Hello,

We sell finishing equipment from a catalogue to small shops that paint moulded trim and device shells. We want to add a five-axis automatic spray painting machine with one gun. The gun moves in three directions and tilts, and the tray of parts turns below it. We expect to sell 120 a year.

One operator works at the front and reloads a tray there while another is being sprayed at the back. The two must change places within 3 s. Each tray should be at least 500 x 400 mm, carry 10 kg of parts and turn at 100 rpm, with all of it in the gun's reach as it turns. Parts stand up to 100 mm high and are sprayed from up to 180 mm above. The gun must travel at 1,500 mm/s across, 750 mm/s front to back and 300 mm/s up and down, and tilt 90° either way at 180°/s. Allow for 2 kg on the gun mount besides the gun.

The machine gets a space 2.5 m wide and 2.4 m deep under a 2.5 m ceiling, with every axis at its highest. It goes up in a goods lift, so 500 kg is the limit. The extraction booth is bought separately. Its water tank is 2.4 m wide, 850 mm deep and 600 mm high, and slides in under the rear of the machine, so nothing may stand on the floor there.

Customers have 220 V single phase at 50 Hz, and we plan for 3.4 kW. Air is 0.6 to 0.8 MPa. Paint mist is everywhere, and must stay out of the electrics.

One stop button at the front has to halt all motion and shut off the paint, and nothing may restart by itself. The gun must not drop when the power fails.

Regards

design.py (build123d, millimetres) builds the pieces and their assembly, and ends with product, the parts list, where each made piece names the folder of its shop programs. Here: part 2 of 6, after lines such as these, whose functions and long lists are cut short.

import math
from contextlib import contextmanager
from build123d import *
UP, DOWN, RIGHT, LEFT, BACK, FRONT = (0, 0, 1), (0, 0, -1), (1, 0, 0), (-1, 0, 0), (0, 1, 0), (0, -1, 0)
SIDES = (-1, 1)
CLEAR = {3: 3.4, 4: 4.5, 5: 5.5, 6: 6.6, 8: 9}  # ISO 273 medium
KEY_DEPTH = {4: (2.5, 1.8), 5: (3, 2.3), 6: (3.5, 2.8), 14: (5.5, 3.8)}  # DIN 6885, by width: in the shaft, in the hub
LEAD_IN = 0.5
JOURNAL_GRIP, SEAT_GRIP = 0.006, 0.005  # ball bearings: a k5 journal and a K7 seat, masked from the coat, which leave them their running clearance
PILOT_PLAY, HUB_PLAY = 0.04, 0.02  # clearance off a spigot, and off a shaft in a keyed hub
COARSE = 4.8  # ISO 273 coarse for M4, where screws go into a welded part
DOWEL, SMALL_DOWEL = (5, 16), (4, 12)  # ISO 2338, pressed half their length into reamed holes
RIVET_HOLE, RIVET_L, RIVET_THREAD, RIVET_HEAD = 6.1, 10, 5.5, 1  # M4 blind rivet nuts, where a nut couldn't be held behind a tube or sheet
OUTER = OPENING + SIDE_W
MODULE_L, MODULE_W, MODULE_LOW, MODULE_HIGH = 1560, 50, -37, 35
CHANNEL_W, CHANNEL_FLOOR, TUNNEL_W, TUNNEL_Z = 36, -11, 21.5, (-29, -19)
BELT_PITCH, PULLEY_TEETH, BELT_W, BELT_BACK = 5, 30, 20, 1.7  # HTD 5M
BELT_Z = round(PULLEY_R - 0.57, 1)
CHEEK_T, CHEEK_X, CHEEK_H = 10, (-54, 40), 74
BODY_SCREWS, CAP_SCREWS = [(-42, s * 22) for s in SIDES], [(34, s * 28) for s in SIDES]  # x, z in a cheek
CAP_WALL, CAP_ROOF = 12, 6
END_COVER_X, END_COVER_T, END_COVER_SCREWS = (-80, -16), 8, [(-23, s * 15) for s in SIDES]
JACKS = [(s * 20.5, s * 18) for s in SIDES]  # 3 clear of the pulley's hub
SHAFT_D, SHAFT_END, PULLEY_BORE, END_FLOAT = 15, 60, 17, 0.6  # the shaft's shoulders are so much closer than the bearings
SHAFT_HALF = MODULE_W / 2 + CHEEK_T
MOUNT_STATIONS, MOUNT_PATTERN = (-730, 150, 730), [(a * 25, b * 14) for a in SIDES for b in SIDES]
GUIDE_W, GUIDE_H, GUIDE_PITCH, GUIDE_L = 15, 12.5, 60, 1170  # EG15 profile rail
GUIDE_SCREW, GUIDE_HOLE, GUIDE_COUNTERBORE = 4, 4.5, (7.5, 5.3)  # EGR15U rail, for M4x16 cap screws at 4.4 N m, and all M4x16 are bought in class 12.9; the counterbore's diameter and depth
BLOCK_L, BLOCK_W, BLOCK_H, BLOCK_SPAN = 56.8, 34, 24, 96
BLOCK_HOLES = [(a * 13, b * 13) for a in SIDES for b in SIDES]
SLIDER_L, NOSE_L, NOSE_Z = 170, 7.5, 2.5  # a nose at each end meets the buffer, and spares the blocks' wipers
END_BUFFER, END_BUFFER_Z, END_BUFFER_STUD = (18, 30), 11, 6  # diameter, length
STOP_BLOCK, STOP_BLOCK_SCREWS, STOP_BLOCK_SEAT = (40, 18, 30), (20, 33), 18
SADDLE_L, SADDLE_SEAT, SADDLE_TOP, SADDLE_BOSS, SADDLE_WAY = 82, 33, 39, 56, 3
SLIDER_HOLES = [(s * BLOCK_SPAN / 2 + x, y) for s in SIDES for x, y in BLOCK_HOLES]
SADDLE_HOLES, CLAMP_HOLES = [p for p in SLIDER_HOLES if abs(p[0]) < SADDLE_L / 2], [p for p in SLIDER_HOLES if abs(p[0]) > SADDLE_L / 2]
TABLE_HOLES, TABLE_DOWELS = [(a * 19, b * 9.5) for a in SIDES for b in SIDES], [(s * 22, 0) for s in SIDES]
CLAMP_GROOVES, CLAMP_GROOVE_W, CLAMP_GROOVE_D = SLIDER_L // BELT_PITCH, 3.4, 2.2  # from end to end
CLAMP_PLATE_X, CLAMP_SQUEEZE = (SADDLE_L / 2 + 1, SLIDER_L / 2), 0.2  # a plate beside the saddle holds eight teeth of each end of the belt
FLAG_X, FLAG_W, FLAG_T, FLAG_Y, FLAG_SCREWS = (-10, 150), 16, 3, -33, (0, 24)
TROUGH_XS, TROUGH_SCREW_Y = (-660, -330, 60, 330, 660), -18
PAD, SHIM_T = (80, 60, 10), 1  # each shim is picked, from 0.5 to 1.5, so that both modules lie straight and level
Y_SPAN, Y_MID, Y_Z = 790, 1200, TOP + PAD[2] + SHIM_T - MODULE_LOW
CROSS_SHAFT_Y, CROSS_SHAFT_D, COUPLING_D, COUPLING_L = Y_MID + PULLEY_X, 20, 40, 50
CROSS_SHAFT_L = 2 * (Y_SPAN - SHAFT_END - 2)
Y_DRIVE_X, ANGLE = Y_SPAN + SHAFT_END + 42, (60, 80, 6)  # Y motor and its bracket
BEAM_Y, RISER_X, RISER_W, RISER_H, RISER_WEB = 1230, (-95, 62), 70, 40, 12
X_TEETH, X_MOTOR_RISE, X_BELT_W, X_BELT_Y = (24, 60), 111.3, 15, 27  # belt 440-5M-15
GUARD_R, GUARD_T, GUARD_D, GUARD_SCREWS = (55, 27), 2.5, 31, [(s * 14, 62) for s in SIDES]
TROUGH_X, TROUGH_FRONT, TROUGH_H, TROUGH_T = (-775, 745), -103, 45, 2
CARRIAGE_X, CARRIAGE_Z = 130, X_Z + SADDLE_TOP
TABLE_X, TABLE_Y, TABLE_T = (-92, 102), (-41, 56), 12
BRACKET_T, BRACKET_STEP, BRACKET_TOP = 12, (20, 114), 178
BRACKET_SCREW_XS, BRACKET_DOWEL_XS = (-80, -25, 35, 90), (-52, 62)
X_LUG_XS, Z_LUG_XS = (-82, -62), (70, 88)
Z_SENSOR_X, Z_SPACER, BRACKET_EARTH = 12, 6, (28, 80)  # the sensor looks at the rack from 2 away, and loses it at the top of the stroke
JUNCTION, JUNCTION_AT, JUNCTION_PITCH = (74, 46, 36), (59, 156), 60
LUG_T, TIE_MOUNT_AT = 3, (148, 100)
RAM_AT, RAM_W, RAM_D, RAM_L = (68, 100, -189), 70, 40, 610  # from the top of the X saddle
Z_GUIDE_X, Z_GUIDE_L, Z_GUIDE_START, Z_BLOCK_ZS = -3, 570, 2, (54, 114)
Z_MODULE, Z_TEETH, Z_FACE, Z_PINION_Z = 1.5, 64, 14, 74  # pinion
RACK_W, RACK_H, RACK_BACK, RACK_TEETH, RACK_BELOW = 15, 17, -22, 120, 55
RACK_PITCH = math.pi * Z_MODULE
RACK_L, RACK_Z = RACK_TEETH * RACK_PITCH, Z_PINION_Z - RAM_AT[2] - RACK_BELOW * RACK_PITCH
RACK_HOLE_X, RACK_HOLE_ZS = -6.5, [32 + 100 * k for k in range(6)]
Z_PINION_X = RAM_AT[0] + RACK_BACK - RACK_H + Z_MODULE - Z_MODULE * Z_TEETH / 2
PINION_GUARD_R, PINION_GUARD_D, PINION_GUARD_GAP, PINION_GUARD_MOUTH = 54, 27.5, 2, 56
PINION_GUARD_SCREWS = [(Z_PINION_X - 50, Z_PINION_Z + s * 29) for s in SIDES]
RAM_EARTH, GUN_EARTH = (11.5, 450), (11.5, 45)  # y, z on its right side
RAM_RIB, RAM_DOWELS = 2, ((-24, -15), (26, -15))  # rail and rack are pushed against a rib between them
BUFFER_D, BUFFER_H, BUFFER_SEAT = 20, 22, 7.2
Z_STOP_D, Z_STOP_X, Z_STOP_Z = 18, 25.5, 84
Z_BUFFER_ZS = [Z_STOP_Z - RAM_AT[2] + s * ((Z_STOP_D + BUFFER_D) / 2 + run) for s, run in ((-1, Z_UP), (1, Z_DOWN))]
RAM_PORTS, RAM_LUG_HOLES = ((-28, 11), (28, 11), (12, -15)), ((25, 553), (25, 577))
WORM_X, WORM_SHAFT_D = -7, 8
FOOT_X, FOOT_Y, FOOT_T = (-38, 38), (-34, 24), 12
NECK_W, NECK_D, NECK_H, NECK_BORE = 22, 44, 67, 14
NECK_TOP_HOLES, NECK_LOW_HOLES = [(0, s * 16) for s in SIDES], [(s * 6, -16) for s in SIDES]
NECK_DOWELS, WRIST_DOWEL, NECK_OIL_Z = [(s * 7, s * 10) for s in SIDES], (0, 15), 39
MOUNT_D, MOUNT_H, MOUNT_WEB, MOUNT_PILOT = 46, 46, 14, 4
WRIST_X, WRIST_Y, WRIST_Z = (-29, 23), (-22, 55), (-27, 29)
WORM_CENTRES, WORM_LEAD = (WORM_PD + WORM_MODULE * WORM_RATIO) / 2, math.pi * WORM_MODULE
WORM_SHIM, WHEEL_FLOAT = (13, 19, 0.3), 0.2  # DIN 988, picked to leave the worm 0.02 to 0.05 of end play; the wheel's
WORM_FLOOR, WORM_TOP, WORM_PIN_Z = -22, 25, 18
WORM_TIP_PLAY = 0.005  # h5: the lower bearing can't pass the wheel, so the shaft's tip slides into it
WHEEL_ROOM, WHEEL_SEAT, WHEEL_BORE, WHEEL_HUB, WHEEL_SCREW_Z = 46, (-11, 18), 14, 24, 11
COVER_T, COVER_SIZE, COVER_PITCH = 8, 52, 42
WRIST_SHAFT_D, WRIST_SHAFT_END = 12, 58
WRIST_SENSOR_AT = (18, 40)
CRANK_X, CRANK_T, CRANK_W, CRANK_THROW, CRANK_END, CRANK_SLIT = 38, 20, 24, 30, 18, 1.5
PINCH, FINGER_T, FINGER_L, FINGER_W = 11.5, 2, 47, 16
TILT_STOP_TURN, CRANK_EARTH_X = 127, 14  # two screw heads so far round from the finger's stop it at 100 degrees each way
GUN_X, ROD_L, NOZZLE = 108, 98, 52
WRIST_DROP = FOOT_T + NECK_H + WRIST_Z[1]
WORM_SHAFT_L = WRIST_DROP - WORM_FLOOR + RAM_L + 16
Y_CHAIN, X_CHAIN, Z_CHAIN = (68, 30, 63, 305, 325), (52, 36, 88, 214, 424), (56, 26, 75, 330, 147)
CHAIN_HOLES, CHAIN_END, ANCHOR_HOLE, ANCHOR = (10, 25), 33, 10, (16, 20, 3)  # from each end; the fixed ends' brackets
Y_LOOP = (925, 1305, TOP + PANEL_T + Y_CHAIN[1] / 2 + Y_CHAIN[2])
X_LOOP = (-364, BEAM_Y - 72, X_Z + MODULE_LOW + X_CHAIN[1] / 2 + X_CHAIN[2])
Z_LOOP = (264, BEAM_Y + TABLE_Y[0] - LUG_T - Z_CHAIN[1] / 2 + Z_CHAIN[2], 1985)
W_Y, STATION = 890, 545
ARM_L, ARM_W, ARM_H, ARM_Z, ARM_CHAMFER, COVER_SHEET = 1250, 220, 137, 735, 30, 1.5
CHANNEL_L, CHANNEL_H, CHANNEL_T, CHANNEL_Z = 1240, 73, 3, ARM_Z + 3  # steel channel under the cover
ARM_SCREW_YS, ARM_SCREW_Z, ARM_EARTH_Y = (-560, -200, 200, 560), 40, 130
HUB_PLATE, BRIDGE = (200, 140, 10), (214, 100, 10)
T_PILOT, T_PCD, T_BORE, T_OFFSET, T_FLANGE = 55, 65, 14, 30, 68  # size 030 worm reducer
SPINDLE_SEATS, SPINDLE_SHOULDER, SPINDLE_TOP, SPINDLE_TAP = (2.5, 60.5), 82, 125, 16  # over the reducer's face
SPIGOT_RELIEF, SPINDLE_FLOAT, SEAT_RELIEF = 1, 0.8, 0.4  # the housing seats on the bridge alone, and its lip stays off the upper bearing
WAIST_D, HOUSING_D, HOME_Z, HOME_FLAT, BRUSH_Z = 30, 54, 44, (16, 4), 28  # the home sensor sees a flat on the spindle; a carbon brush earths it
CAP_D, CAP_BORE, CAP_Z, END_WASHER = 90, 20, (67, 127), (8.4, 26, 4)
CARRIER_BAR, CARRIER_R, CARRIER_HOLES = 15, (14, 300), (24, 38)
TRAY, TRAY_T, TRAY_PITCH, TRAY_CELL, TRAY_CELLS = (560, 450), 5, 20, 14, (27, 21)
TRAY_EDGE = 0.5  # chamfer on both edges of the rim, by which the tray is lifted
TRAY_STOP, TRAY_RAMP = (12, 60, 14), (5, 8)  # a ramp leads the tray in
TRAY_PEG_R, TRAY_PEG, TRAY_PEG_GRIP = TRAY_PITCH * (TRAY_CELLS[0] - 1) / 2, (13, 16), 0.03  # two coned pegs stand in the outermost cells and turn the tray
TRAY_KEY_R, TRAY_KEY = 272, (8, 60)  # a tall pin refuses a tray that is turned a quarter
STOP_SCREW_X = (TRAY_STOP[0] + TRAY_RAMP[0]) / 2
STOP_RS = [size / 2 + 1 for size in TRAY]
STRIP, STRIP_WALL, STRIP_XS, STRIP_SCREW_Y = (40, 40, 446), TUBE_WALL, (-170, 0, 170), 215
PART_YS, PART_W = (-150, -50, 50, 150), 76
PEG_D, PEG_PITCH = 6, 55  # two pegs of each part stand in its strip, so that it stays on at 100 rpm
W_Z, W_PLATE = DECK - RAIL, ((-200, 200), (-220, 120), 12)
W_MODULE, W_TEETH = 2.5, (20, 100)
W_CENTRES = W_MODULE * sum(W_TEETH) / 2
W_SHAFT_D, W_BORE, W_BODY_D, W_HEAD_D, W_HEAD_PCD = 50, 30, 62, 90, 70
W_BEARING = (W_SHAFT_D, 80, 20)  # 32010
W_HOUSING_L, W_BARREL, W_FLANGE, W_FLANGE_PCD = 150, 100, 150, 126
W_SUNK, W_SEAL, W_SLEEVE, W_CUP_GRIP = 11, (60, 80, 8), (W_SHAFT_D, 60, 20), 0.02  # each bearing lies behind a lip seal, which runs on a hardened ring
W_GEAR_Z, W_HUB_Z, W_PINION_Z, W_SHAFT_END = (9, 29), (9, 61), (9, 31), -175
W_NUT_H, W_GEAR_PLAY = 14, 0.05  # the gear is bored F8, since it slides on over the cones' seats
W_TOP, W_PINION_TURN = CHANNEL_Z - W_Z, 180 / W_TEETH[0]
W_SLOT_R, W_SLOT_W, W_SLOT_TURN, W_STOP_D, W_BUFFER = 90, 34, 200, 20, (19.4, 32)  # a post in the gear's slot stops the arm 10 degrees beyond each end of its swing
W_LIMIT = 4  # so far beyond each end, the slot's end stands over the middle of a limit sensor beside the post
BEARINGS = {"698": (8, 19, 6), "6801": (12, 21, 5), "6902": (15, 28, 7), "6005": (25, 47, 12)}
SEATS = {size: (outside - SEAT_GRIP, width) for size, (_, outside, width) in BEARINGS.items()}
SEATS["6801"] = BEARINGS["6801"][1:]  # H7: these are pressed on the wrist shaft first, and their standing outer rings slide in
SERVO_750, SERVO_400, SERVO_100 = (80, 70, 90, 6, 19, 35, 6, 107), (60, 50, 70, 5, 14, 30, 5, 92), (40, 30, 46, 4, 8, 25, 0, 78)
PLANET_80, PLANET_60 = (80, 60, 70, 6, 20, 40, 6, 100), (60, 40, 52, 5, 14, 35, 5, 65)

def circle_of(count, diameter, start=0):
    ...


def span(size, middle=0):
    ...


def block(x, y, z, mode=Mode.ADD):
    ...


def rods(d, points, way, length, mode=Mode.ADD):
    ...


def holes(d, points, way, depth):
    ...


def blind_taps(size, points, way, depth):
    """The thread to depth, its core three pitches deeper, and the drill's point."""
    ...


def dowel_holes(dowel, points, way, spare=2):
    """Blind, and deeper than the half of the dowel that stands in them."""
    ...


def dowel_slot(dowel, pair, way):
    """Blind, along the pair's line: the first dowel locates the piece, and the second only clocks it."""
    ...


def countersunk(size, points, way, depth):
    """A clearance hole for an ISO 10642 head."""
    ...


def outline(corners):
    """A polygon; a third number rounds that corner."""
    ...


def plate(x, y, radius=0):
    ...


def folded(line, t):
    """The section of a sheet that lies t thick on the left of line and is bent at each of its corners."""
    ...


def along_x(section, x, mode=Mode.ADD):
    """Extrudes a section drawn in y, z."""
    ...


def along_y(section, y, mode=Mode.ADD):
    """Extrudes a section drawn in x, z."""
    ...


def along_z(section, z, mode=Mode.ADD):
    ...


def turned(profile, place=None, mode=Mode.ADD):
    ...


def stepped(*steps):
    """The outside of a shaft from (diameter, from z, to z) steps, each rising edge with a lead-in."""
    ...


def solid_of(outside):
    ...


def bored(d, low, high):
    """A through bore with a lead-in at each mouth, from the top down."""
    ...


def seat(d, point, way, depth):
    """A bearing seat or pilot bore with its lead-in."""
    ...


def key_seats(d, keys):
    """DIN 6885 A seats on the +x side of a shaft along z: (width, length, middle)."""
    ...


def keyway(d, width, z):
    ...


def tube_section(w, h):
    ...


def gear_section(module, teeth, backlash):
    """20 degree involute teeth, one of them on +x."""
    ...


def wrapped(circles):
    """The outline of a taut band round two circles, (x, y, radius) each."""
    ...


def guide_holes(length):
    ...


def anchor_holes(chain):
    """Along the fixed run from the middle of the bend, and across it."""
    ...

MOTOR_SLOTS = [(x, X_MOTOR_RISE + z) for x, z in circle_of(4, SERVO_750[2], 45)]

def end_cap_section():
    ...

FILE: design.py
def make_end_cap():
    with BuildPart() as part:
        along_y(end_cap_section(), span(MODULE_W))
        for side in SIDES:
            blind_taps(5, [(x, side * MODULE_W / 2, z) for x, z in CAP_SCREWS], (0, -side, 0), 9)
        holes(5, [(CHEEK_X[1], y, z) for y, z in JACKS], LEFT, CAP_WALL)
        holes(4, [(*p, CHEEK_H / 2) for p in END_COVER_SCREWS], DOWN, CAP_ROOF)
    return part.part


def make_end_cover():
    """On the end cap's roof, over the end of the channel."""
    with BuildPart() as part:
        block(END_COVER_X, span(MODULE_W), (0, END_COVER_T))
        countersunk(4, [(*p, END_COVER_T) for p in END_COVER_SCREWS], DOWN, END_COVER_T)
    return part.part


def make_stop_block():
    """Stands on the channel's floor, z = 0, and carries a buffer on its face x = 0."""
    length, width, height = STOP_BLOCK
    with BuildPart() as part:
        block((0, length), span(width), (0, height))
        holes(CLEAR[5], [(x, 0, 0) for x in STOP_BLOCK_SCREWS], UP, height)
        holes(9.5, [(x, 0, STOP_BLOCK_SEAT) for x in STOP_BLOCK_SCREWS], UP, height)
        blind_taps(6, [(0, 0, END_BUFFER_Z - CHANNEL_FLOOR)], RIGHT, END_BUFFER_STUD + 2)
    return part.part


PULLEY_KEY, END_KEY = (5, 20), (5, 16)
SHOULDER, JOURNAL_END = (MODULE_W - END_FLOAT) / 2, MODULE_W / 2 + BEARINGS["6902"][2]


def pulley_shaft(low, high):
    """The pulley slides on between two journals; an end that stands out of its cheek is a slip fit too."""
    def end(reach):
        corners = [(SHAFT_D + JOURNAL_GRIP, SHOULDER)] + [(SHAFT_D + JOURNAL_GRIP, JOURNAL_END), (SHAFT_D - HUB_PLAY, JOURNAL_END + 1)] * (reach > SHAFT_HALF)
        return corners + [(corners[-1][0], reach - LEAD_IN), (corners[-1][0] - 2 * LEAD_IN, reach)]

    middle = [(PULLEY_BORE - HUB_PLAY, z) for z in span(2 * SHOULDER)]
    return [(d, -z) for d, z in end(low)[::-1]] + middle + end(high)


IDLER_SHAFT, DRIVE_SHAFT, THROUGH_SHAFT = pulley_shaft(SHAFT_HALF, SHAFT_HALF), pulley_shaft(SHAFT_HALF, SHAFT_END), pulley_shaft(SHAFT_END, SHAFT_END)
PULLEY_KEYS, DRIVE_KEYS = [(*PULLEY_KEY, 0)], [(*END_KEY, SHAFT_END - 11)]
THROUGH_KEYS = [*DRIVE_KEYS, (*END_KEY, 11 - SHAFT_END)]


def shaft(outside, *keyed):
    with BuildPart() as part:
        turned(solid_of(outside))
        for d, keys in keyed:
            key_seats(d, keys)
    return part.part


def make_idler_shaft():
    return shaft(IDLER_SHAFT, (PULLEY_BORE, PULLEY_KEYS))


def make_drive_shaft():
    return shaft(DRIVE_SHAFT, (PULLEY_BORE, PULLEY_KEYS), (SHAFT_D, DRIVE_KEYS))


def make_through_shaft():
    return shaft(THROUGH_SHAFT, (PULLEY_BORE, PULLEY_KEYS), (SHAFT_D, THROUGH_KEYS))


def make_cross_shaft():
    with BuildPart() as part:
        rods(CROSS_SHAFT_D, [(0, 0, -CROSS_SHAFT_L / 2)], UP, CROSS_SHAFT_L)
    return part.part


CLAMP_XS = [BELT_PITCH * (k - (CLAMP_GROOVES - 1) / 2) for k in range(CLAMP_GROOVES)]


def make_belt_clamp():  # its grooves take the belt's teeth
    with BuildPart() as part:
        block(span(SLIDER_L), span(BLOCK_W), (NOSE_Z, BELT_Z))
        block(span(SLIDER_L - 2 * NOSE_L), span(BLOCK_W), (NOSE_Z, CHANNEL_FLOOR + BLOCK_H), Mode.SUBTRACT)
        for x in CLAMP_XS:
            block(span(CLAMP_GROOVE_W, x), span(BLOCK_W), (BELT_Z - CLAMP_GROOVE_D, BELT_Z), Mode.SUBTRACT)
        holes(CLEAR[4], [(*p, BELT_Z) for p in SLIDER_HOLES], DOWN, BELT_Z)
    return part.part


def make_clamp_plate():  # it comes off beside the riser, or through the carriage plate, for a change of belt
    with BuildPart() as part:
        block(CLAMP_PLATE_X, span(BLOCK_W), (BELT_Z, SADDLE_SEAT))
        block(CLAMP_PLATE_X, span(BELT_W), (BELT_Z, BELT_Z + BELT_BACK - CLAMP_SQUEEZE), Mode.SUBTRACT)
        holes(CLEAR[4], [(x, y, SADDLE_SEAT) for x, y in CLAMP_HOLES if x > 0], DOWN, SADDLE_SEAT)
    return part.part


def make_saddle():
    with BuildPart() as part:
        block(span(SADDLE_L), span(BLOCK_W), (BELT_Z, SADDLE_SEAT))
        block(span(SADDLE_BOSS), span(BLOCK_W), (SADDLE_SEAT, SADDLE_TOP))
        block(span(SADDLE_L), span(BELT_W), (BELT_Z, BELT_Z + SADDLE_WAY), Mode.SUBTRACT)
        holes(CLEAR[4], [(*p, SADDLE_SEAT) for p in SADDLE_HOLES], DOWN, SADDLE_SEAT)
        holes(6, [(*p, SADDLE_TOP) for p in TABLE_HOLES], DOWN, SADDLE_TOP)
        holes(DOWEL[0], [(*p, SADDLE_TOP) for p in TABLE_DOWELS], DOWN, SADDLE_TOP)
    return part.part


def make_sensor_flag():
    with BuildPart() as part:
        along_z(plate(FLAG_X, span(FLAG_W), 2), (0, FLAG_T))
        countersunk(3, [(x, 0, 0) for x in FLAG_SCREWS], UP, FLAG_T)
    return part.part


Y_LUG_HOLES = [(s * 20, 14) for s in SIDES]
RISER_DOWELS = [(x, y, 0) for y, x in TABLE_DOWELS]


def make_riser():
    """Stands on a Y saddle, +x outward, and carries one end of the beam."""
    with BuildPart() as part:
        along_z(plate(RISER_X, span(RISER_W), 2), (0, RISER_H))
        holes(CLEAR[6], [(x, y, 0) for y, x in TABLE_HOLES], UP, RISER_H)
        holes(11, [(x, y, RISER_WEB) for y, x in TABLE_HOLES], UP, RISER_H)
        blind_taps(4, [(MOUNT_STATIONS[2] + x - Y_SPAN, y, RISER_H) for x, y in MOUNT_PATTERN], DOWN, 11)
        blind_taps(3, [(FLAG_Y, -x, 0) for x in FLAG_SCREWS], UP, 7)
        dowel_holes(DOWEL, RISER_DOWELS[:1], UP)
        dowel_slot(DOWEL, RISER_DOWELS, UP)
        blind_taps(4, [(RISER_X[1], y, z) for y, z in Y_LUG_HOLES], LEFT, 9)
    return part.part


def make_y_drive_bracket():
    """An angle whose outer face is x = 0; the reducer's axis is z = 0."""
    foot, leg, t = ANGLE
    _, pilot, circle, screw, *_ = PLANET_80
    with BuildPart() as part:
        block((0, foot), span(PAD[0]), (MODULE_LOW, MODULE_LOW + t))
        block((0, t), span(PAD[0]), (MODULE_LOW, MODULE_LOW + leg))
        seat(pilot, (0, 0, 0), RIGHT, t)
        holes(CLEAR[screw], [(0, y, z) for y, z in circle_of(4, circle, 45)], RIGHT, t)
        holes(CLEAR[4], [(x + foot / 2, y, MODULE_LOW) for y, x in MOUNT_PATTERN], UP, t)
    return part.part


def make_belt_guard():
    big, small = GUARD_R
    with BuildPart() as part:
        along_y(wrapped([(0, 0, big), (0, X_MOTOR_RISE, small)]), (0, GUARD_D))
        along_y(wrapped([(0, 0, big - GUARD_T), (0, X_MOTOR_RISE, small - GUARD_T)]), (0, GUARD_D - GUARD_T), Mode.SUBTRACT)
        rods(10, [(x, 0, z) for x, z in GUARD_SCREWS], BACK, GUARD_D)
        holes(CLEAR[4], [(x, 0, z) for x, z in GUARD_SCREWS], BACK, GUARD_D)
        holes(17, [(x, 0, z) for x, z in MOTOR_SLOTS[2:]], BACK, 9)  # clears the motor's lower nuts
    return part.part


def make_chain_trough():
    """The blue angle in front of the beam; the top of its floor is z = 0."""
    t, clear = TROUGH_T, Y_SPAN + RISER_X[0] - 5
    with BuildPart() as part:
        along_x(folded([(TROUGH_FRONT, TROUGH_H - t), (TROUGH_FRONT, -t), (TROUGH_SCREW_Y + 10, -t)], t), TROUGH_X)
        for s in SIDES:
            block((s * clear, s * OUTER), (-RISER_W / 2 - 7, 0), (-t, 0), Mode.SUBTRACT)
        holes(CLEAR[4], [(x, TROUGH_SCREW_Y, 0) for x in TROUGH_XS], DOWN, t)
        holes(CLEAR[4], [(X_LOOP[0] + along, X_LOOP[1] - BEAM_Y + across, 0) for along, across in anchor_holes(X_CHAIN)], DOWN, t)
    return part.part


def make_y_chain_lug():
    """On the end of the right riser, in the riser's coordinates: an angle that runs forward beside the chain, with a tab under its end."""
    x, top = Y_LOOP[0] - Y_SPAN, Y_LOOP[2] + Y_CHAIN[2] - Y_CHAIN[1] / 2 - Y_Z - SADDLE_TOP
    end, (near, far) = Y_LOOP[1] - Y_CHAIN[4] - BEAM_Y, span(Y_CHAIN[0], x)
    with BuildPart() as part:
        along_y(folded([(far, top), (RISER_X[1], top), (RISER_X[1], 4)], LUG_T), (end, RISER_W / 2 - 5))
        block((near - 6, far), (end + CHAIN_END, RISER_W / 2), (0, top), Mode.SUBTRACT)
        holes(CLEAR[4], [(RISER_X[1], y, z) for y, z in Y_LUG_HOLES], RIGHT, LUG_T)
        holes(CLEAR[4], [(x, end + s, top) for s in CHAIN_HOLES], DOWN, LUG_T)
    return part.part


# ================================================================ carriage: the origin is the top of the X saddle
Z_RAIL_X = RAM_AT[0] + Z_GUIDE_X
Z_STOP_AT = (RAM_AT[0] + Z_STOP_X, Z_STOP_Z)
BRACKET_DOWELS = [(x, TABLE_Y[1] - BRACKET_T / 2, TABLE_T) for x in BRACKET_DOWEL_XS]
CARRIAGE_DOWELS = [(*p, 0) for p in TABLE_DOWELS]


def make_carriage_plate():
    with BuildPart() as part:
        along_z(plate(TABLE_X, TABLE_Y, 2), (0, TABLE_T))
        holes(CLEAR[6], [(*p, 0) for p in TABLE_HOLES] + [(x, TABLE_Y[1] - BRACKET_T / 2, 0) for x in BRACKET_SCREW_XS], UP, TABLE_T)
        for pair, way in ((BRACKET_DOWELS, DOWN), (CARRIAGE_DOWELS, UP)):
            holes(DOWEL[0], pair[:1], way, TABLE_T)
            dowel_slot(DOWEL, pair, way)
        holes(9, [(*p, 0) for p in CLAMP_HOLES], UP, TABLE_T)  # for the clamp plates' screws
        holes(3, [(x, FLAG_Y, 0) for x in FLAG_SCREWS], UP, TABLE_T)
        blind_taps(4, [(x, TABLE_Y[0], TABLE_T / 2) for x in X_LUG_XS + Z_LUG_XS], BACK, 9)
        blind_taps(4, [(Z_SENSOR_X, TABLE_Y[1], TABLE_T / 2)], FRONT, 12)
    return part.part


def make_z_bracket():
    left, right = TABLE_X
    face = TABLE_Y[1] - BRACKET_T
    _, pilot, circle, screw, *_ = PLANET_60
    with BuildPart() as part:
        along_y(outline([(left, TABLE_T), (right, TABLE_T), (right, BRACKET_TOP, 4), (BRACKET_STEP[0], BRACKET_TOP, 4), (*BRACKET_STEP, 8), (left, BRACKET_STEP[1], 4)]), (face, TABLE_Y[1]))
        seat(pilot, (Z_PINION_X, face, Z_PINION_Z), BACK, BRACKET_T)
        holes(CLEAR[screw], [(Z_PINION_X + x, face, Z_PINION_Z + z) for x, z in circle_of(4, circle, 45)], BACK, BRACKET_T)
        holes(CLEAR[4], [(Z_RAIL_X + x, face, z + rise) for z in Z_BLOCK_ZS for x, rise in BLOCK_HOLES], BACK, BRACKET_T)
        holes(CLEAR[6], [(Z_STOP_AT[0], face, Z_STOP_AT[1])], BACK, BRACKET_T)
        holes(4, [(JUNCTION_AT[0] + s * JUNCTION_PITCH / 2, face, JUNCTION_AT[1]) for s in SIDES], BACK, BRACKET_T)
        holes(4, [(x, face, z) for x, z in PINION_GUARD_SCREWS], BACK, BRACKET_T)
        holes(5, [(BRACKET_EARTH[0], face, BRACKET_EARTH[1])], BACK, BRACKET_T)
        blind_taps(6, [(x, face + BRACKET_T / 2, TABLE_T) for x in BRACKET_SCREW_XS], UP, 15)
        dowel_holes(DOWEL, BRACKET_DOWELS, UP)
    return part.part


Z_STOP = stepped((Z_STOP_D, 0, BUFFER_H))


def make_z_stop():
    with BuildPart() as part:
        turned(solid_of(Z_STOP))
        holes(6, [(0, 0, 0)], UP, BUFFER_H)
    return part.part


Z_BACKLASH, W_BACKLASH, Z_HUB = 0.12, 0.15, (30, 8)


def gear_blank(module, teeth, z, hub, hub_z, bore):
    """The turned outline: the rim over z, and a hub over hub_z."""
    tip = module * (teeth + 2)
    low = [(hub - 1, hub_z[0]), (hub, hub_z[0] + LEAD_IN), (hub, z[0])] if hub_z[0] < z[0] else []
    high = [(hub, z[1]), (hub, hub_z[1] - LEAD_IN), (hub - 1, hub_z[1])] if hub_z[1] > z[1] else []
    return low + [(tip, z[0]), (tip, z[1])] + high + bored(bore, *hub_z)


def gear(module, teeth, z, hub, hub_z, bore, backlash, key, slot=None):
    """slot: an outline that is cut through the web; without one the hub has a set screw."""
    with BuildPart() as centre:
        turned(stepped((hub, *hub_z)) + bored(bore, *hub_z))
        keyway(round(bore), key, hub_z)
        if not slot:
            holes(4, [(0, hub / 2, (hub_z[0] + z[0]) / 2)], FRONT, hub / 2)
    rim = Face(gear_section(module, teeth, backlash).outer_wire(), [Wire.make_circle(hub / 2 - 1)] + [slot] * bool(slot))
    with BuildPart() as part:
        add(centre.part.fuse(Solid.extrude(Pos(0, 0, z[0]) * rim, (0, 0, z[1] - z[0]))), clean=False)
    return part.part


Z_PINION = (Z_MODULE, Z_TEETH, (0, Z_FACE), Z_HUB[0], (-Z_HUB[1], Z_FACE), PLANET_60[4])


def make_z_pinion():
    return gear(*Z_PINION, Z_BACKLASH, PLANET_60[6])


def make_pinion_guard():
    """On the back of the Z bracket, y = 0; it ends just short of the rack, where its wall is cut back to two blunt lips."""
    centre, r = [(Z_PINION_X, 0, Z_PINION_Z)], PINION_GUARD_R
    posts, rack = [(x, 0, z) for x, z in PINION_GUARD_SCREWS], RAM_AT[0] + RACK_BACK - RACK_H
    with BuildPart() as part:
        rods(2 * r, centre, BACK, PINION_GUARD_D)
        rods(11, posts, BACK, PINION_GUARD_D)
        holes(2 * (r - GUARD_T), centre, BACK, PINION_GUARD_D - GUARD_T)
        holes(CLEAR[4], posts, BACK, PINION_GUARD_D)
        block((rack - PINION_GUARD_GAP, rack + r), (0, PINION_GUARD_D), span(2 * r, Z_PINION_Z), Mode.SUBTRACT)
        block((Z_PINION_X, rack), (0, PINION_GUARD_D - GUARD_T), span(PINION_GUARD_MOUTH, Z_PINION_Z), Mode.SUBTRACT)
    return part.part


def make_x_chain_lug():
    end, top = X_LOOP[0] + X_CHAIN[4] - CARRIAGE_X, X_LOOP[2] + X_CHAIN[2] - X_CHAIN[1] / 2 - CARRIAGE_Z
    y = X_LOOP[1] - BEAM_Y
    with BuildPart() as part:
        along_x(folded([(TABLE_Y[0], -2), (TABLE_Y[0], top), (y - X_CHAIN[0] / 2, top)], LUG_T), (end - CHAIN_END - 2, X_LUG_XS[1] + 9))
        holes(CLEAR[4], [(x, TABLE_Y[0], TABLE_T / 2) for x in X_LUG_XS], FRONT, LUG_T)
        holes(CLEAR[4], [(end - s, y, top) for s in CHAIN_HOLES], DOWN, LUG_T)
    return part.part


def make_z_chain_plate():
    x, end = Z_LOOP[0] - CARRIAGE_X, Z_LOOP[2] - Z_CHAIN[3] - CARRIAGE_Z
    left, right, ear = x - 36, x + Z_CHAIN[0] / 2, x - Z_CHAIN[0] / 2 - ANCHOR[0]
    with BuildPart() as part:
        along_y(outline([(Z_LUG_XS[0] - 9, 0, 2), (left + 12, 0, 3), (right, 42, 3), (right, end + 40, 3), (ear, end + 40, 3), (ear, end, 3), (left, end - 12, 3),
                         (left, 30, 3), (Z_LUG_XS[0] - 9, 30, 2)]), (TABLE_Y[0] - LUG_T, TABLE_Y[0]))
        holes(CLEAR[4], [(s, TABLE_Y[0], TABLE_T / 2) for s in Z_LUG_XS], FRONT, LUG_T)
        holes(CLEAR[4], [(x - across, TABLE_Y[0], Z_LOOP[2] - along - CARRIAGE_Z) for along, across in anchor_holes(Z_CHAIN)], FRONT, LUG_T)
        holes(CLEAR[4], [(TIE_MOUNT_AT[0], TABLE_Y[0], TIE_MOUNT_AT[1])], FRONT, LUG_T)
    return part.part


# ================================================================ ram
RAM_FACE, RAM_WALL = -RAM_D / 2, 10
RAM_ORIGIN = (CARRIAGE_X + RAM_AT[0], BEAM_Y + RAM_AT[1], CARRIAGE_Z + RAM_AT[2])
Z_GUIDE_MID = Z_GUIDE_START + Z_GUIDE_L / 2

def ram_section():
    side = [(RAM_W / 2 - 4, RAM_FACE + RAM_WALL, 2), (RAM_W / 2 - 4, 3, 2), (21, 3, 2), (21, RAM_D / 2 - 4, 2)]  # hollow
    rib = plate((RACK_BACK, Z_GUIDE_X - GUIDE_W / 2), (RAM_FACE - RAM_RIB, RAM_FACE))
    return plate(span(RAM_W), span(RAM_D), 2) + rib - outline(side + [(-x, y, r) for x, y, r in side[::-1]])


def make_ram():
    front = [(RACK_BACK + RACK_HOLE_X, RACK_Z + z) for z in RACK_HOLE_ZS]
    front += [(Z_STOP_X, z) for z in Z_BUFFER_ZS] + list(RAM_LUG_HOLES)
    with BuildPart() as part:
        along_z(ram_section(), (0, RAM_L))
        holes(GUIDE_SCREW, [(Z_GUIDE_X, RAM_FACE, Z_GUIDE_MID + z) for z in guide_holes(Z_GUIDE_L)], BACK, RAM_WALL + 1)
        holes(4, [(x, RAM_FACE, z) for x, z in front], BACK, RAM_WALL + 1)
        blind_taps(5, [(*p, 0) for p in RAM_PORTS], UP, 14)
        blind_taps(5, [(*p, RAM_L) for p in RAM_PORTS], DOWN, 14)
        dowel_holes(SMALL_DOWEL, [(*p, 0) for p in RAM_DOWELS], UP)
        dowel_holes(SMALL_DOWEL, [(*p, RAM_L) for p in RAM_DOWELS], DOWN)
        holes(5, [(RAM_W / 2, *p) for p in (RAM_EARTH, GUN_EARTH)], LEFT, RAM_W / 2)
    return part.part


def make_rack():
    """Along z, its back on x = 0 and its teeth toward -x."""
    slope, line = math.tan(math.radians(20)), Z_MODULE - RACK_H
    half = RACK_PITCH / 4 + Z_BACKLASH / 2
    root = (line + 1.25 * Z_MODULE, half - 1.25 * Z_MODULE * slope)
    tip = (-RACK_H, half + Z_MODULE * slope)
    tooth = [root, tip, (tip[0], RACK_PITCH - tip[1]), (root[0], RACK_PITCH - root[1])]
    corners = [(0, RACK_L), (0, 0), (root[0], 0)] + [(x, z + k * RACK_PITCH) for k in range(RACK_TEETH) for x, z in tooth] + [(root[0], RACK_L)]
    section = Face(Wire.make_polygon(corners), [Pos(RACK_HOLE_X, z) * Wire.make_circle(CLEAR[4] / 2) for z in RACK_HOLE_ZS])
    with BuildPart() as part:
        along_y(section, (-RACK_W, 0))
    return part.part


RAM_END_DOWELS, FOOT_DOWELS = [(*p, 0) for p in RAM_DOWELS], [(WORM_X + x, y, -FOOT_T) for x, y in NECK_DOWELS]
NECK_SEAT = WORM_TOP + BEARINGS["698"][2] + WORM_SHIM[2] - WRIST_Z[1]


def make_ram_foot():
    with BuildPart() as part:
        along_z(plate(FOOT_X, FOOT_Y, 3), (-FOOT_T, 0))
        holes(CLEAR[5], [(*p, 0) for p in RAM_PORTS] + [(WORM_X + x, y, 0) for x, y in NECK_TOP_HOLES], DOWN, FOOT_T)
        holes(9.5, [(WORM_X + x, y, 0) for x, y in NECK_TOP_HOLES], DOWN, FOOT_T / 2)
        holes(NECK_BORE, [(WORM_X, 0, 0)], DOWN, FOOT_T)
        for pair, way in ((RAM_END_DOWELS, DOWN), (FOOT_DOWELS, UP)):
            holes(SMALL_DOWEL[0], pair[:1], way, FOOT_T)
            dowel_slot(SMALL_DOWEL, pair, way)
    return part.part


def make_neck():
    """The upper worm bearing stands 2 proud of the wrist and centres it."""
    with BuildPart() as part:
        along_z(plate(span(NECK_W), span(NECK_D), 2), (0, NECK_H))
        holes(NECK_BORE, [(0, 0, 0)], UP, NECK_H)
        seat(BEARINGS["698"][1], (0, 0, 0), UP, NECK_SEAT)
        blind_taps(5, [(*p, 0) for p in NECK_LOW_HOLES], UP, 11)
        blind_taps(5, [(*p, NECK_H) for p in NECK_TOP_HOLES], DOWN, 11)
        dowel_holes(SMALL_DOWEL, [(*WRIST_DOWEL, 0)], UP)
        dowel_holes(SMALL_DOWEL, [(*p, NECK_H) for p in NECK_DOWELS], DOWN)
        holes(4, [(0, -NECK_D / 2, NECK_OIL_Z)], BACK, NECK_D / 2)  # an oil hole, closed by a screw
    return part.part


def make_tilt_motor_mount():
    _, pilot, circle, screw, *_ = SERVO_100
    with BuildPart() as part:
        along_z(plate(span(RAM_W), span(MOUNT_D), 3), (0, MOUNT_H))
        seat(pilot, (WORM_X, 0, MOUNT_H), DOWN, MOUNT_PILOT)
        holes(24, [(WORM_X, 0, 0)], UP, MOUNT_H)
        holes(CLEAR[5], [(*p, 0) for p in RAM_PORTS], UP, MOUNT_H)
        holes(9.5, [(*p, MOUNT_WEB) for p in RAM_PORTS], UP, MOUNT_H)
        dowel_holes(SMALL_DOWEL, RAM_END_DOWELS[:1], UP)
        dowel_slot(SMALL_DOWEL, RAM_END_DOWELS, UP)
        blind_taps(screw, [(WORM_X + x, y, MOUNT_H) for x, y in circle_of(2, circle, 45)], DOWN, 10)
        holes(7, [(WORM_X, MOUNT_D / 2, z) for z in (9, 27)], FRONT, MOUNT_D / 2)  # for the key of the coupling's screws
    return part.part


def make_ram_chain_lug():
    x, end = Z_LOOP[0] - RAM_ORIGIN[0], Z_LOOP[2] - Z_CHAIN[4] - RAM_ORIGIN[2]
    with BuildPart() as part:
        along_y(plate((RAM_LUG_HOLES[0][0] - 10, x + Z_CHAIN[0] / 2), (end, end + 40), 3), (RAM_FACE - LUG_T, RAM_FACE))
        holes(CLEAR[4], [(a, RAM_FACE, z) for a, z in RAM_LUG_HOLES], FRONT, LUG_T)
        holes(CLEAR[4], [(x, RAM_FACE, end + s) for s in CHAIN_HOLES], FRONT, LUG_T)
    return part.part


# ================================================================ wrist
WRIST_ORIGIN = (RAM_ORIGIN[0] + WORM_X, RAM_ORIGIN[1], RAM_ORIGIN[2] - WRIST_DROP)
TILT_AT = (WRIST_ORIGIN[0], WRIST_ORIGIN[1] + WORM_CENTRES, WRIST_ORIGIN[2])
COVER_HOLES = [(WORM_CENTRES + a * COVER_PITCH / 2, b * COVER_PITCH / 2) for a in SIDES for b in SIDES]
WHEEL_KEY, CRANK_KEY = (5, 16, 3), (4, 14, CRANK_X + CRANK_T / 2)
WRIST_SHAFT = stepped((WRIST_SHAFT_D + JOURNAL_GRIP, WHEEL_SEAT[0] - BEARINGS["6801"][2], WHEEL_SEAT[0]), (WHEEL_BORE - HUB_PLAY, *WHEEL_SEAT), (WRIST_SHAFT_D + JOURNAL_GRIP, WHEEL_SEAT[1], WRIST_SHAFT_END))
GUN_ROD = stepped((WRIST_SHAFT_D, 0, ROD_L))
SEAL = (12, 19, 5)
WORM_TIP_END, WORM_JOURNAL_END = (z + BEARINGS["698"][2] for z in (WORM_FLOOR, WORM_TOP))
WORM_SHAFT = stepped((WORM_SHAFT_D - WORM_TIP_PLAY, WORM_FLOOR, WORM_TIP_END))[:2] + [(WORM_SHAFT_D - WORM_TIP_PLAY, WORM_TIP_END)]
WORM_SHAFT += [(WORM_SHAFT_D + JOURNAL_GRIP, WORM_TIP_END + 1), (WORM_SHAFT_D + JOURNAL_GRIP, WORM_JOURNAL_END), (WORM_SHAFT_D - HUB_PLAY, WORM_JOURNAL_END + 1)]
WORM_SHAFT += stepped((WORM_SHAFT_D - HUB_PLAY, WORM_JOURNAL_END, WORM_FLOOR + WORM_SHAFT_L))[2:]
PINCH_ZS, FINGER_SCREW_Z = (PINCH, -CRANK_THROW - PINCH), -CRANK_THROW / 2
TILT_STOPS = [(WORM_CENTRES + s * FINGER_SCREW_Z * math.sin(math.radians(TILT_STOP_TURN)), FINGER_SCREW_Z * math.cos(math.radians(TILT_STOP_TURN))) for s in SIDES]


def make_wrist_housing():
    face, axis = WRIST_X[1], WORM_CENTRES
    bore, width = SEATS["6801"]
    with BuildPart() as part:
        along_x(plate(WRIST_Y, WRIST_Z, 3), WRIST_X)
        seat(WHEEL_ROOM, (face, axis, 0), LEFT, face - WHEEL_SEAT[0])  # gear room and seats
        seat(bore, (WHEEL_SEAT[0], axis, 0), LEFT, width)
        holes(round(bore) - 4, [(WHEEL_SEAT[0], axis, 0)], LEFT, width + 2)
        seat(SEATS["698"][0], (0, 0, WRIST_Z[1]), DOWN, WRIST_Z[1] - WORM_FLOOR)
        holes(NECK_BORE, [(0, 0, WORM_FLOOR)], DOWN, 1.5)
        holes(CLEAR[5], [(*p, WRIST_Z[0]) for p in NECK_LOW_HOLES], UP, WRIST_Z[1] - WRIST_Z[0])
        blind_taps(3, [(face, y, z) for y, z in COVER_HOLES], LEFT, 7)
        holes(4, [(*WRIST_SENSOR_AT, WRIST_Z[1])], DOWN, 14)
        dowel_holes(SMALL_DOWEL, [(*WRIST_DOWEL, WRIST_Z[1])], DOWN, 1)
    return part.part


def make_wrist_cover():
    face = WRIST_X[1]
    with BuildPart() as part:
        along_x(plate(span(COVER_SIZE, WORM_CENTRES), span(COVER_SIZE), 3), (face, face + COVER_T))
        rods(WHEEL_ROOM - PILOT_PLAY, [(face, WORM_CENTRES, 0)], LEFT, face - WHEEL_SEAT[1])
        seat(SEATS["6801"][0], (WHEEL_SEAT[1], WORM_CENTRES, 0), RIGHT, BEARINGS["6801"][2] + WHEEL_FLOAT)
        holes(SEAL[1], [(WHEEL_SEAT[1], WORM_CENTRES, 0)], RIGHT, 2 * COVER_T)
        holes(CLEAR[3], [(face, y, z) for y, z in COVER_HOLES], RIGHT, COVER_T)
        holes(4, [(WHEEL_SEAT[1], y, z) for y, z in TILT_STOPS], RIGHT, 2 * COVER_T)
    return part.part


def make_worm_shaft():  # a press fit only under the worm and the upper bearing
    with BuildPart() as part:
        turned(solid_of(WORM_SHAFT))
        holes(3, [(-WORM_SHAFT_D, 0, WORM_PIN_Z)], RIGHT, 2 * WORM_SHAFT_D)
    return part.part


def make_wrist_shaft():
    return shaft(WRIST_SHAFT, (WHEEL_BORE, [WHEEL_KEY]), (WRIST_SHAFT_D, [CRANK_KEY]))


def make_gun_rod():
    return shaft(GUN_ROD)


def crank_outline():
    return plate(span(CRANK_W), (-CRANK_THROW - CRANK_END, CRANK_END), 3)


def make_crank():
    """Bored along x for the wrist shaft at z = 0 and for the gun rod below it; both eyes are slit and pinched."""
    with BuildPart() as part:
        along_x(crank_outline(), (0, CRANK_T))
        for z, end in ((0, CRANK_END), (-CRANK_THROW, -CRANK_THROW - CRANK_END)):
            seat(WRIST_SHAFT_D, (0, 0, z), RIGHT, CRANK_T)
            block((0, CRANK_T), span(CRANK_SLIT), (z, end), Mode.SUBTRACT)
        block((0, CRANK_T), span(CRANK_KEY[0]), (0, -WRIST_SHAFT_D / 2 - KEY_DEPTH[CRANK_KEY[0]][1]), Mode.SUBTRACT)
        holes(CLEAR[4], [(CRANK_T / 2, 0, z) for z in PINCH_ZS], FRONT, CRANK_W / 2)
        holes(4, [(CRANK_T / 2, 0, z) for z in PINCH_ZS], BACK, CRANK_W / 2)
        blind_taps(4, [(0, 0, FINGER_SCREW_Z)], RIGHT, 7.5)
        blind_taps(5, [(CRANK_EARTH_X, CRANK_W / 2, FINGER_SCREW_Z)], FRONT, 9.5)  # the eyes and this face are left bare, to earth the gun
    return part.part


def make_tilt_finger():  # trips the home sensor when the gun is plumb
    near, far = span(FINGER_W, WRIST_SENSOR_AT[1] - WORM_CENTRES)
    with BuildPart() as part:
        along_x(outline([(-12, FINGER_SCREW_Z - 6, 3), (12, FINGER_SCREW_Z - 6, 3), (12, 10, 10), (far, FINGER_L - 15, 10), (far, FINGER_L, 2), (near, FINGER_L, 2), (-12, 10, 10)]), (-FINGER_T, 0))
        holes(WRIST_SHAFT_D + 5, [(0, 0, 0)], LEFT, FINGER_T)
        holes(CLEAR[4], [(0, 0, FINGER_SCREW_Z)], LEFT, FINGER_T)
    return part.part


# ================================================================ W bearing and drive
W_PINION_AT, W_INDEX_AT, W_STOP_AT = (0, -W_CENTRES), (W_SLOT_R, 0), (0, W_SLOT_R)
W_LIMIT_TURN = math.radians(W_SLOT_TURN / 2 - W_LIMIT) + W_SLOT_W / 2 / W_SLOT_R
W_LIMITS_AT = [(s * W_SLOT_R * math.cos(W_LIMIT_TURN), W_SLOT_R * math.sin(W_LIMIT_TURN)) for s in SIDES]
W_SENSORS_AT = [W_INDEX_AT, *W_LIMITS_AT]
W_KEY, W_THREAD_PITCH = (14, 50, sum(W_HUB_Z) / 2), 1.5
W_NUT_Z = W_SUNK - W_HOUSING_L - W_SLEEVE[2]
W_THREAD_END = W_NUT_Z + 1
W_JOURNAL = W_SHAFT_D - HUB_PLAY  # the load turns with the shaft, so the cones are a slip fit, and the nut can set them
W_SHAFT = stepped((W_JOURNAL, W_SHAFT_END, W_THREAD_END), (W_SHAFT_D - 3, W_THREAD_END, W_THREAD_END + 4), (W_JOURNAL, W_THREAD_END + 4, W_HUB_Z[1]), (W_BODY_D, W_HUB_Z[1], W_TOP - 20),
                  (W_HEAD_D, W_TOP - 20, W_TOP), (W_SHAFT_D - PILOT_PLAY, W_TOP, W_TOP + 12)) + bored(W_BORE, W_SHAFT_END, W_TOP + 12)
W_SEAT, W_SEAT_DEPTH = W_BEARING[1] - W_CUP_GRIP, W_SUNK + W_BEARING[2]
W_HOUSING = stepped((W_BARREL, -W_HOUSING_L, -2 * W_PLATE[2]), (W_FLANGE, -2 * W_PLATE[2], -W_PLATE[2]), (W_BARREL - PILOT_PLAY, -W_PLATE[2], 0)) + [
    (W_SEAT + 1, 0), (W_SEAT, -LEAD_IN), (W_SEAT, -W_SEAT_DEPTH), (W_BEARING[1] - 8, -W_SEAT_DEPTH), (W_BEARING[1] - 8, W_SEAT_DEPTH - W_HOUSING_L),
    (W_SEAT, W_SEAT_DEPTH - W_HOUSING_L), (W_SEAT, LEAD_IN - W_HOUSING_L), (W_SEAT + 1, -W_HOUSING_L)]
W_NIPPLE_AT = (0, W_BARREL / 2, -W_HOUSING_L / 2)
W_GEAR = (W_MODULE, W_TEETH[1], W_GEAR_Z, 80, W_HUB_Z, W_SHAFT_D + W_GEAR_PLAY)
W_PINION = (W_MODULE, W_TEETH[0], W_PINION_Z, 36, (1, W_PINION_Z[1]), PLANET_80[4])


def make_w_plate():
    x, y, t = W_PLATE
    _, pilot, circle, screw, *_ = PLANET_80
    with BuildPart() as part:
        along_z(plate(x, y, 8), (-t, 0))
        seat(W_BARREL, (0, 0, -t), UP, t)
        holes(8, [(*p, 0) for p in circle_of(6, W_FLANGE_PCD)], DOWN, t)
        seat(pilot, (*W_PINION_AT, -t), UP, t)
        holes(CLEAR[screw], [(a, b - W_CENTRES, 0) for a, b in circle_of(4, circle, 45)], DOWN, t)
        holes(12, [(*p, 0) for p in W_SENSORS_AT], DOWN, t)  # M12 x 1 for the home and limit sensors
        holes(W_STOP_D + 0.3, [(*W_STOP_AT, 0)], DOWN, t)
    return part.part


def make_w_stop():
    with BuildPart() as part:
        rods(W_STOP_D, [(0, 0, -W_PLATE[2])], UP, W_PLATE[2] + W_GEAR_Z[1])
    return part.part


def make_w_housing():
    with BuildPart() as part:
        turned(W_HOUSING)
        holes(CLEAR[8], [(*p, -W_PLATE[2]) for p in circle_of(6, W_FLANGE_PCD)], DOWN, W_PLATE[2])
        holes(6, [W_NIPPLE_AT], FRONT, W_BARREL / 2)
    return part.part


def make_w_shaft():
    with BuildPart() as part:
        turned(W_SHAFT)
        key_seats(W_SHAFT_D, [W_KEY])
        holes(8, [(*p, W_TOP) for p in circle_of(6, W_HEAD_PCD)], DOWN, 20)
    return part.part


def w_slot():
    with BuildSketch() as sketch:
        SlotArc(Edge.make_circle(W_SLOT_R, start_angle=-W_SLOT_TURN / 2, end_angle=W_SLOT_TURN / 2), W_SLOT_W)
    return sketch.sketch.wire()


def make_w_gear():
    """The slot lies about the half that never meshes. The home sensor sees it up to 111 degrees and metal beyond: one edge, and no doubt on which side."""
    return gear(*W_GEAR, W_BACKLASH, W_KEY[0], w_slot())


def make_w_pinion():
    return gear(*W_PINION, W_BACKLASH, PLANET_80[6])


# ================================================================ exchange arm and trays
CHANNEL_OUT = ARM_W - 2 * (COVER_SHEET + RIVET_HEAD)
SPINDLE_BEARING = BEARINGS["6005"]
SPINDLE_KEYS = ((5, 30, -28), (6, 28, (SPINDLE_SHOULDER + SPINDLE_TOP) / 2))
SPINDLE_JOURNAL, SPINDLE_WAIST = SPINDLE_BEARING[0] + JOURNAL_GRIP, (SPINDLE_SEATS[0] + SPINDLE_BEARING[2], SPINDLE_SEATS[1])
SPINDLE = stepped((T_BORE - HUB_PLAY, -50, SPINDLE_SEATS[0]), (SPINDLE_JOURNAL, SPINDLE_SEATS[0], SPINDLE_WAIST[0]), (WAIST_D, *SPINDLE_WAIST),
                  (SPINDLE_JOURNAL, SPINDLE_SEATS[1], SPINDLE_SHOULDER), (CAP_BORE - PILOT_PLAY, SPINDLE_SHOULDER, SPINDLE_TOP))
SPINDLE_LIP, SPIGOT_Z = SPINDLE_SEATS[1] + SPINDLE_BEARING[2] + SPINDLE_FLOAT, SPINDLE_SEATS[0] + SPIGOT_RELIEF
# The housing goes on over both bearings: its lower seat is H7, only the upper one grips, and the bore between is relieved. The lower bearing stands on the reducer's pilot.
LOWER_SEAT, UPPER_SEAT, BETWEEN_SEATS = SPINDLE_BEARING[1], SEATS["6005"][0], SPINDLE_BEARING[1] + SEAT_RELIEF
SPINDLE_HOUSING = stepped((T_PILOT - PILOT_PLAY, SPIGOT_Z, BRIDGE[2]), (84, BRIDGE[2], BRIDGE[2] + 8), (HOUSING_D, BRIDGE[2] + 8, SPINDLE_LIP + 3.5)) + [
    (40, SPINDLE_LIP + 3.5), (40, SPINDLE_LIP), (UPPER_SEAT, SPINDLE_LIP), (UPPER_SEAT, SPINDLE_WAIST[1]), (BETWEEN_SEATS, SPINDLE_WAIST[1] - 2),
    (BETWEEN_SEATS, SPINDLE_WAIST[0] + 2), (LOWER_SEAT, SPINDLE_WAIST[0]), (LOWER_SEAT, SPIGOT_Z + LEAD_IN), (LOWER_SEAT + 1, SPIGOT_Z)]
HOUSING_PORTS = (((HOUSING_D / 2, 0, HOME_Z), LEFT), ((-HOUSING_D / 2, 0, BRUSH_Z), RIGHT))  # M8 x 1
SPINDLE_CAP = stepped((CAP_D, *CAP_Z)) + bored(CAP_BORE, SPINDLE_SHOULDER, CAP_Z[1]) + [(60, SPINDLE_SHOULDER), (60, CAP_Z[0])]
ARM_PROFILE = [(ARM_W / 2, 0), (ARM_W / 2, ARM_H - ARM_CHAMFER), (ARM_W / 2 - ARM_CHAMFER, ARM_H)]
ARM_PROFILE += [(-x, z) for x, z in ARM_PROFILE[::-1]]


def make_arm_channel():
    half = CHANNEL_OUT / 2
    with BuildPart() as part:
        along_y(folded([(-half, CHANNEL_H), (-half, 0), (half, 0), (half, CHANNEL_H)], CHANNEL_T), span(CHANNEL_L))
        holes(W_SHAFT_D + 2, [(0, 0, 0)], UP, CHANNEL_T)
        holes(CLEAR[8], [(*p, 0) for p in circle_of(6, W_HEAD_PCD)], UP, CHANNEL_T)
        holes(RIVET_HOLE, [(-half, y, ARM_Z + ARM_SCREW_Z - CHANNEL_Z) for y in ARM_SCREW_YS], RIGHT, CHANNEL_OUT)
    return part.part


def bored_plate(size, bore, pattern, screw):
    with BuildPart() as part:
        along_z(plate(span(size[0]), span(size[1]), 3), (0, size[2]))
        seat(bore, (0, 0, 0), UP, size[2])
        holes(CLEAR[screw], [(*p, 0) for p in pattern], UP, size[2])
    return part.part


def make_hub_plate():
    return bored_plate(HUB_PLATE, W_SHAFT_D, circle_of(6, W_HEAD_PCD), 8)


def make_bridge():
    return bored_plate(BRIDGE, T_PILOT, circle_of(4, T_PCD, 45), 6)


def make_arm_cover():
    with BuildPart() as part:
        along_y(folded(ARM_PROFILE, COVER_SHEET), span(ARM_L - 2 * COVER_SHEET))
        holes(58, [(0, s * STATION, ARM_H) for s in SIDES], DOWN, COVER_SHEET)
        holes(COARSE, [(-ARM_W / 2, y, ARM_SCREW_Z) for y in ARM_SCREW_YS], RIGHT, ARM_W)
    return part.part


def make_arm_end():
    with BuildPart() as part:
        along_z(outline([(x, z, 2 * COVER_SHEET) if z else (x, z) for x, z in ARM_PROFILE]), (0, COVER_SHEET))
    return part.part


def make_spindle():
    with BuildPart() as part:
        add(shaft(SPINDLE, (T_BORE, SPINDLE_KEYS[:1]), (CAP_BORE, SPINDLE_KEYS[1:])))
        blind_taps(8, [(0, 0, SPINDLE_TOP)], DOWN, SPINDLE_TAP)
        block((WAIST_D / 2 - HOME_FLAT[1], WAIST_D), span(WAIST_D), span(HOME_FLAT[0], HOME_Z), Mode.SUBTRACT)
    return part.part


def make_spindle_housing():
    with BuildPart() as part:
        turned(SPINDLE_HOUSING)
        holes(CLEAR[6], [(*p, BRIDGE[2]) for p in circle_of(4, T_PCD, 45)], UP, 8)
        for point, way in HOUSING_PORTS:
            holes(8, [point], way, HOUSING_D / 2)
    return part.part


def make_spindle_cap():
    with BuildPart() as part:
        turned(SPINDLE_CAP)
        keyway(CAP_BORE, SPINDLE_KEYS[1][0], (SPINDLE_SHOULDER, CAP_Z[1]))
        blind_taps(5, [(*p, CAP_Z[1]) for r in CARRIER_HOLES for p in circle_of(4, 2 * r)], DOWN, 12)
    return part.part


def make_carrier_arm():
    with BuildPart() as part:
        block(CARRIER_R, span(CARRIER_BAR), (0, CARRIER_BAR))
        countersunk(5, [(r, 0, CARRIER_BAR) for r in CARRIER_HOLES], DOWN, CARRIER_BAR)
        holes(CLEAR[4], [(r + STOP_SCREW_X, 0, 0) for r in STOP_RS], UP, CARRIER_BAR)
        holes(TRAY_KEY[0], [(r, 0, 0) for r in (TRAY_PEG_R, TRAY_KEY_R)], UP, CARRIER_BAR)
    return part.part


def tray_stop_section():
    """The tray lies at -x."""
    (width, _, height), (run, rise) = TRAY_STOP, TRAY_RAMP
    return outline([(0, 0), (width, 0), (width, height), (run, height), (0, height - rise)])


def make_tray_stop():
    with BuildPart() as part:
        along_y(tray_stop_section(), span(TRAY_STOP[1]))
        holes(4, [(STOP_SCREW_X, 0, 0)], UP, TRAY_STOP[2])
    return part.part


PEG_PROFILE = stepped((TRAY_KEY[0] + TRAY_PEG_GRIP, 1 - CARRIER_BAR, 0))[:2] + [(TRAY_KEY[0] + TRAY_PEG_GRIP, 0), (TRAY_PEG[0], 0), (TRAY_PEG[0], TRAY_T + 1), (3, TRAY_PEG[1])]


def make_tray_peg():
    return shaft(PEG_PROFILE)


def tray_outline():
    return plate(span(TRAY[0]), span(TRAY[1]), 5).wire()


def make_tray():
    cell = plate(span(TRAY_CELL), span(TRAY_CELL)).wire()
    cells = [place * cell for place in GridLocations(TRAY_PITCH, TRAY_PITCH, *TRAY_CELLS).locations]
    taps = [Pos(x, s * STRIP_SCREW_Y) * Wire.make_circle(2) for x in STRIP_XS for s in SIDES]
    blank = Solid.extrude(Face(tray_outline(), cells + taps), (0, 0, TRAY_T))
    rim = [edge for face in blank.faces().filter_by(Plane.XY) for edge in face.outer_wire().edges()]
    with BuildPart() as part:
        add(blank.chamfer(TRAY_EDGE, None, rim), clean=False)
    return part.part


def make_fixture_strip():
    w, h, length = STRIP
    with BuildPart() as part:
        along_x(Pos(0, h / 2) * tube_section(w, h), span(length))
        holes(CLEAR[PEG_D], [(x, 0, h) for part_y in PART_YS for x in span(PEG_PITCH, part_y)], DOWN, STRIP_WALL)
        holes(9, [(s * STRIP_SCREW_Y, 0, h) for s in SIDES], DOWN, STRIP_WALL)  # for the screws below
        holes(CLEAR[4], [(s * STRIP_SCREW_Y, 0, 0) for s in SIDES], UP, STRIP_WALL)
    return part.part


# ================================================================ bought parts, modelled to their outer sizes
def hexagon(across_flats):
    return outline(circle_of(6, across_flats / math.cos(math.pi / 6)))


def make_cap_screw(d, length):  # ISO 4762
    head, socket = {3: (5.5, 2.5), 4: (7, 3), 5: (8.5, 4), 6: (10, 5), 8: (13, 6)}[d]
    with BuildPart() as part:
        turned([(0, -length), (d - 1, -length), (d, 0.5 - length), (d, 0), (head, 0), (head, 0.9 * d), (head - 0.2 * d, d), (0, d)])
        along_z(hexagon(socket), (0.45 * d, d), Mode.SUBTRACT)
    return part.part


def make_button_screw(d, length):  # ISO 7380
    with BuildPart() as part:
        turned([(0, -length), (d - 1, -length), (d, 0.5 - length), (d, 0), (1.9 * d, 0), (1.9 * d, 0.08 * d), (1.5 * d, 0.35 * d), (0.8 * d, 0.55 * d), (0, 0.55 * d)])
        along_z(hexagon(0.62 * d), (0.2 * d, d), Mode.SUBTRACT)
    return part.part


def make_flat_screw(d, length):  # ISO 10642
    with BuildPart() as part:
        turned([(0, -length), (d - 1, -length), (d, 0.5 - length), (d, -0.62 * d), (2.24 * d, 0), (0, 0)])
        along_z(hexagon(0.62 * d), (-0.4 * d, 0), Mode.SUBTRACT)
    return part.part


def make_nut(d, across_flats, height):
    with BuildPart() as part:
        along_z(hexagon(across_flats), (0, height))
        holes(d, [(0, 0, 0)], UP, height)
    return part.part


def make_lock_nut(d, across_flats, height, collar):  # ISO 10511
    with BuildPart() as part:
        add(make_nut(d, across_flats, height))
        turned([(d, height), (0.94 * across_flats, height), (0.8 * across_flats, height + collar), (d, height + collar)])
    return part.part
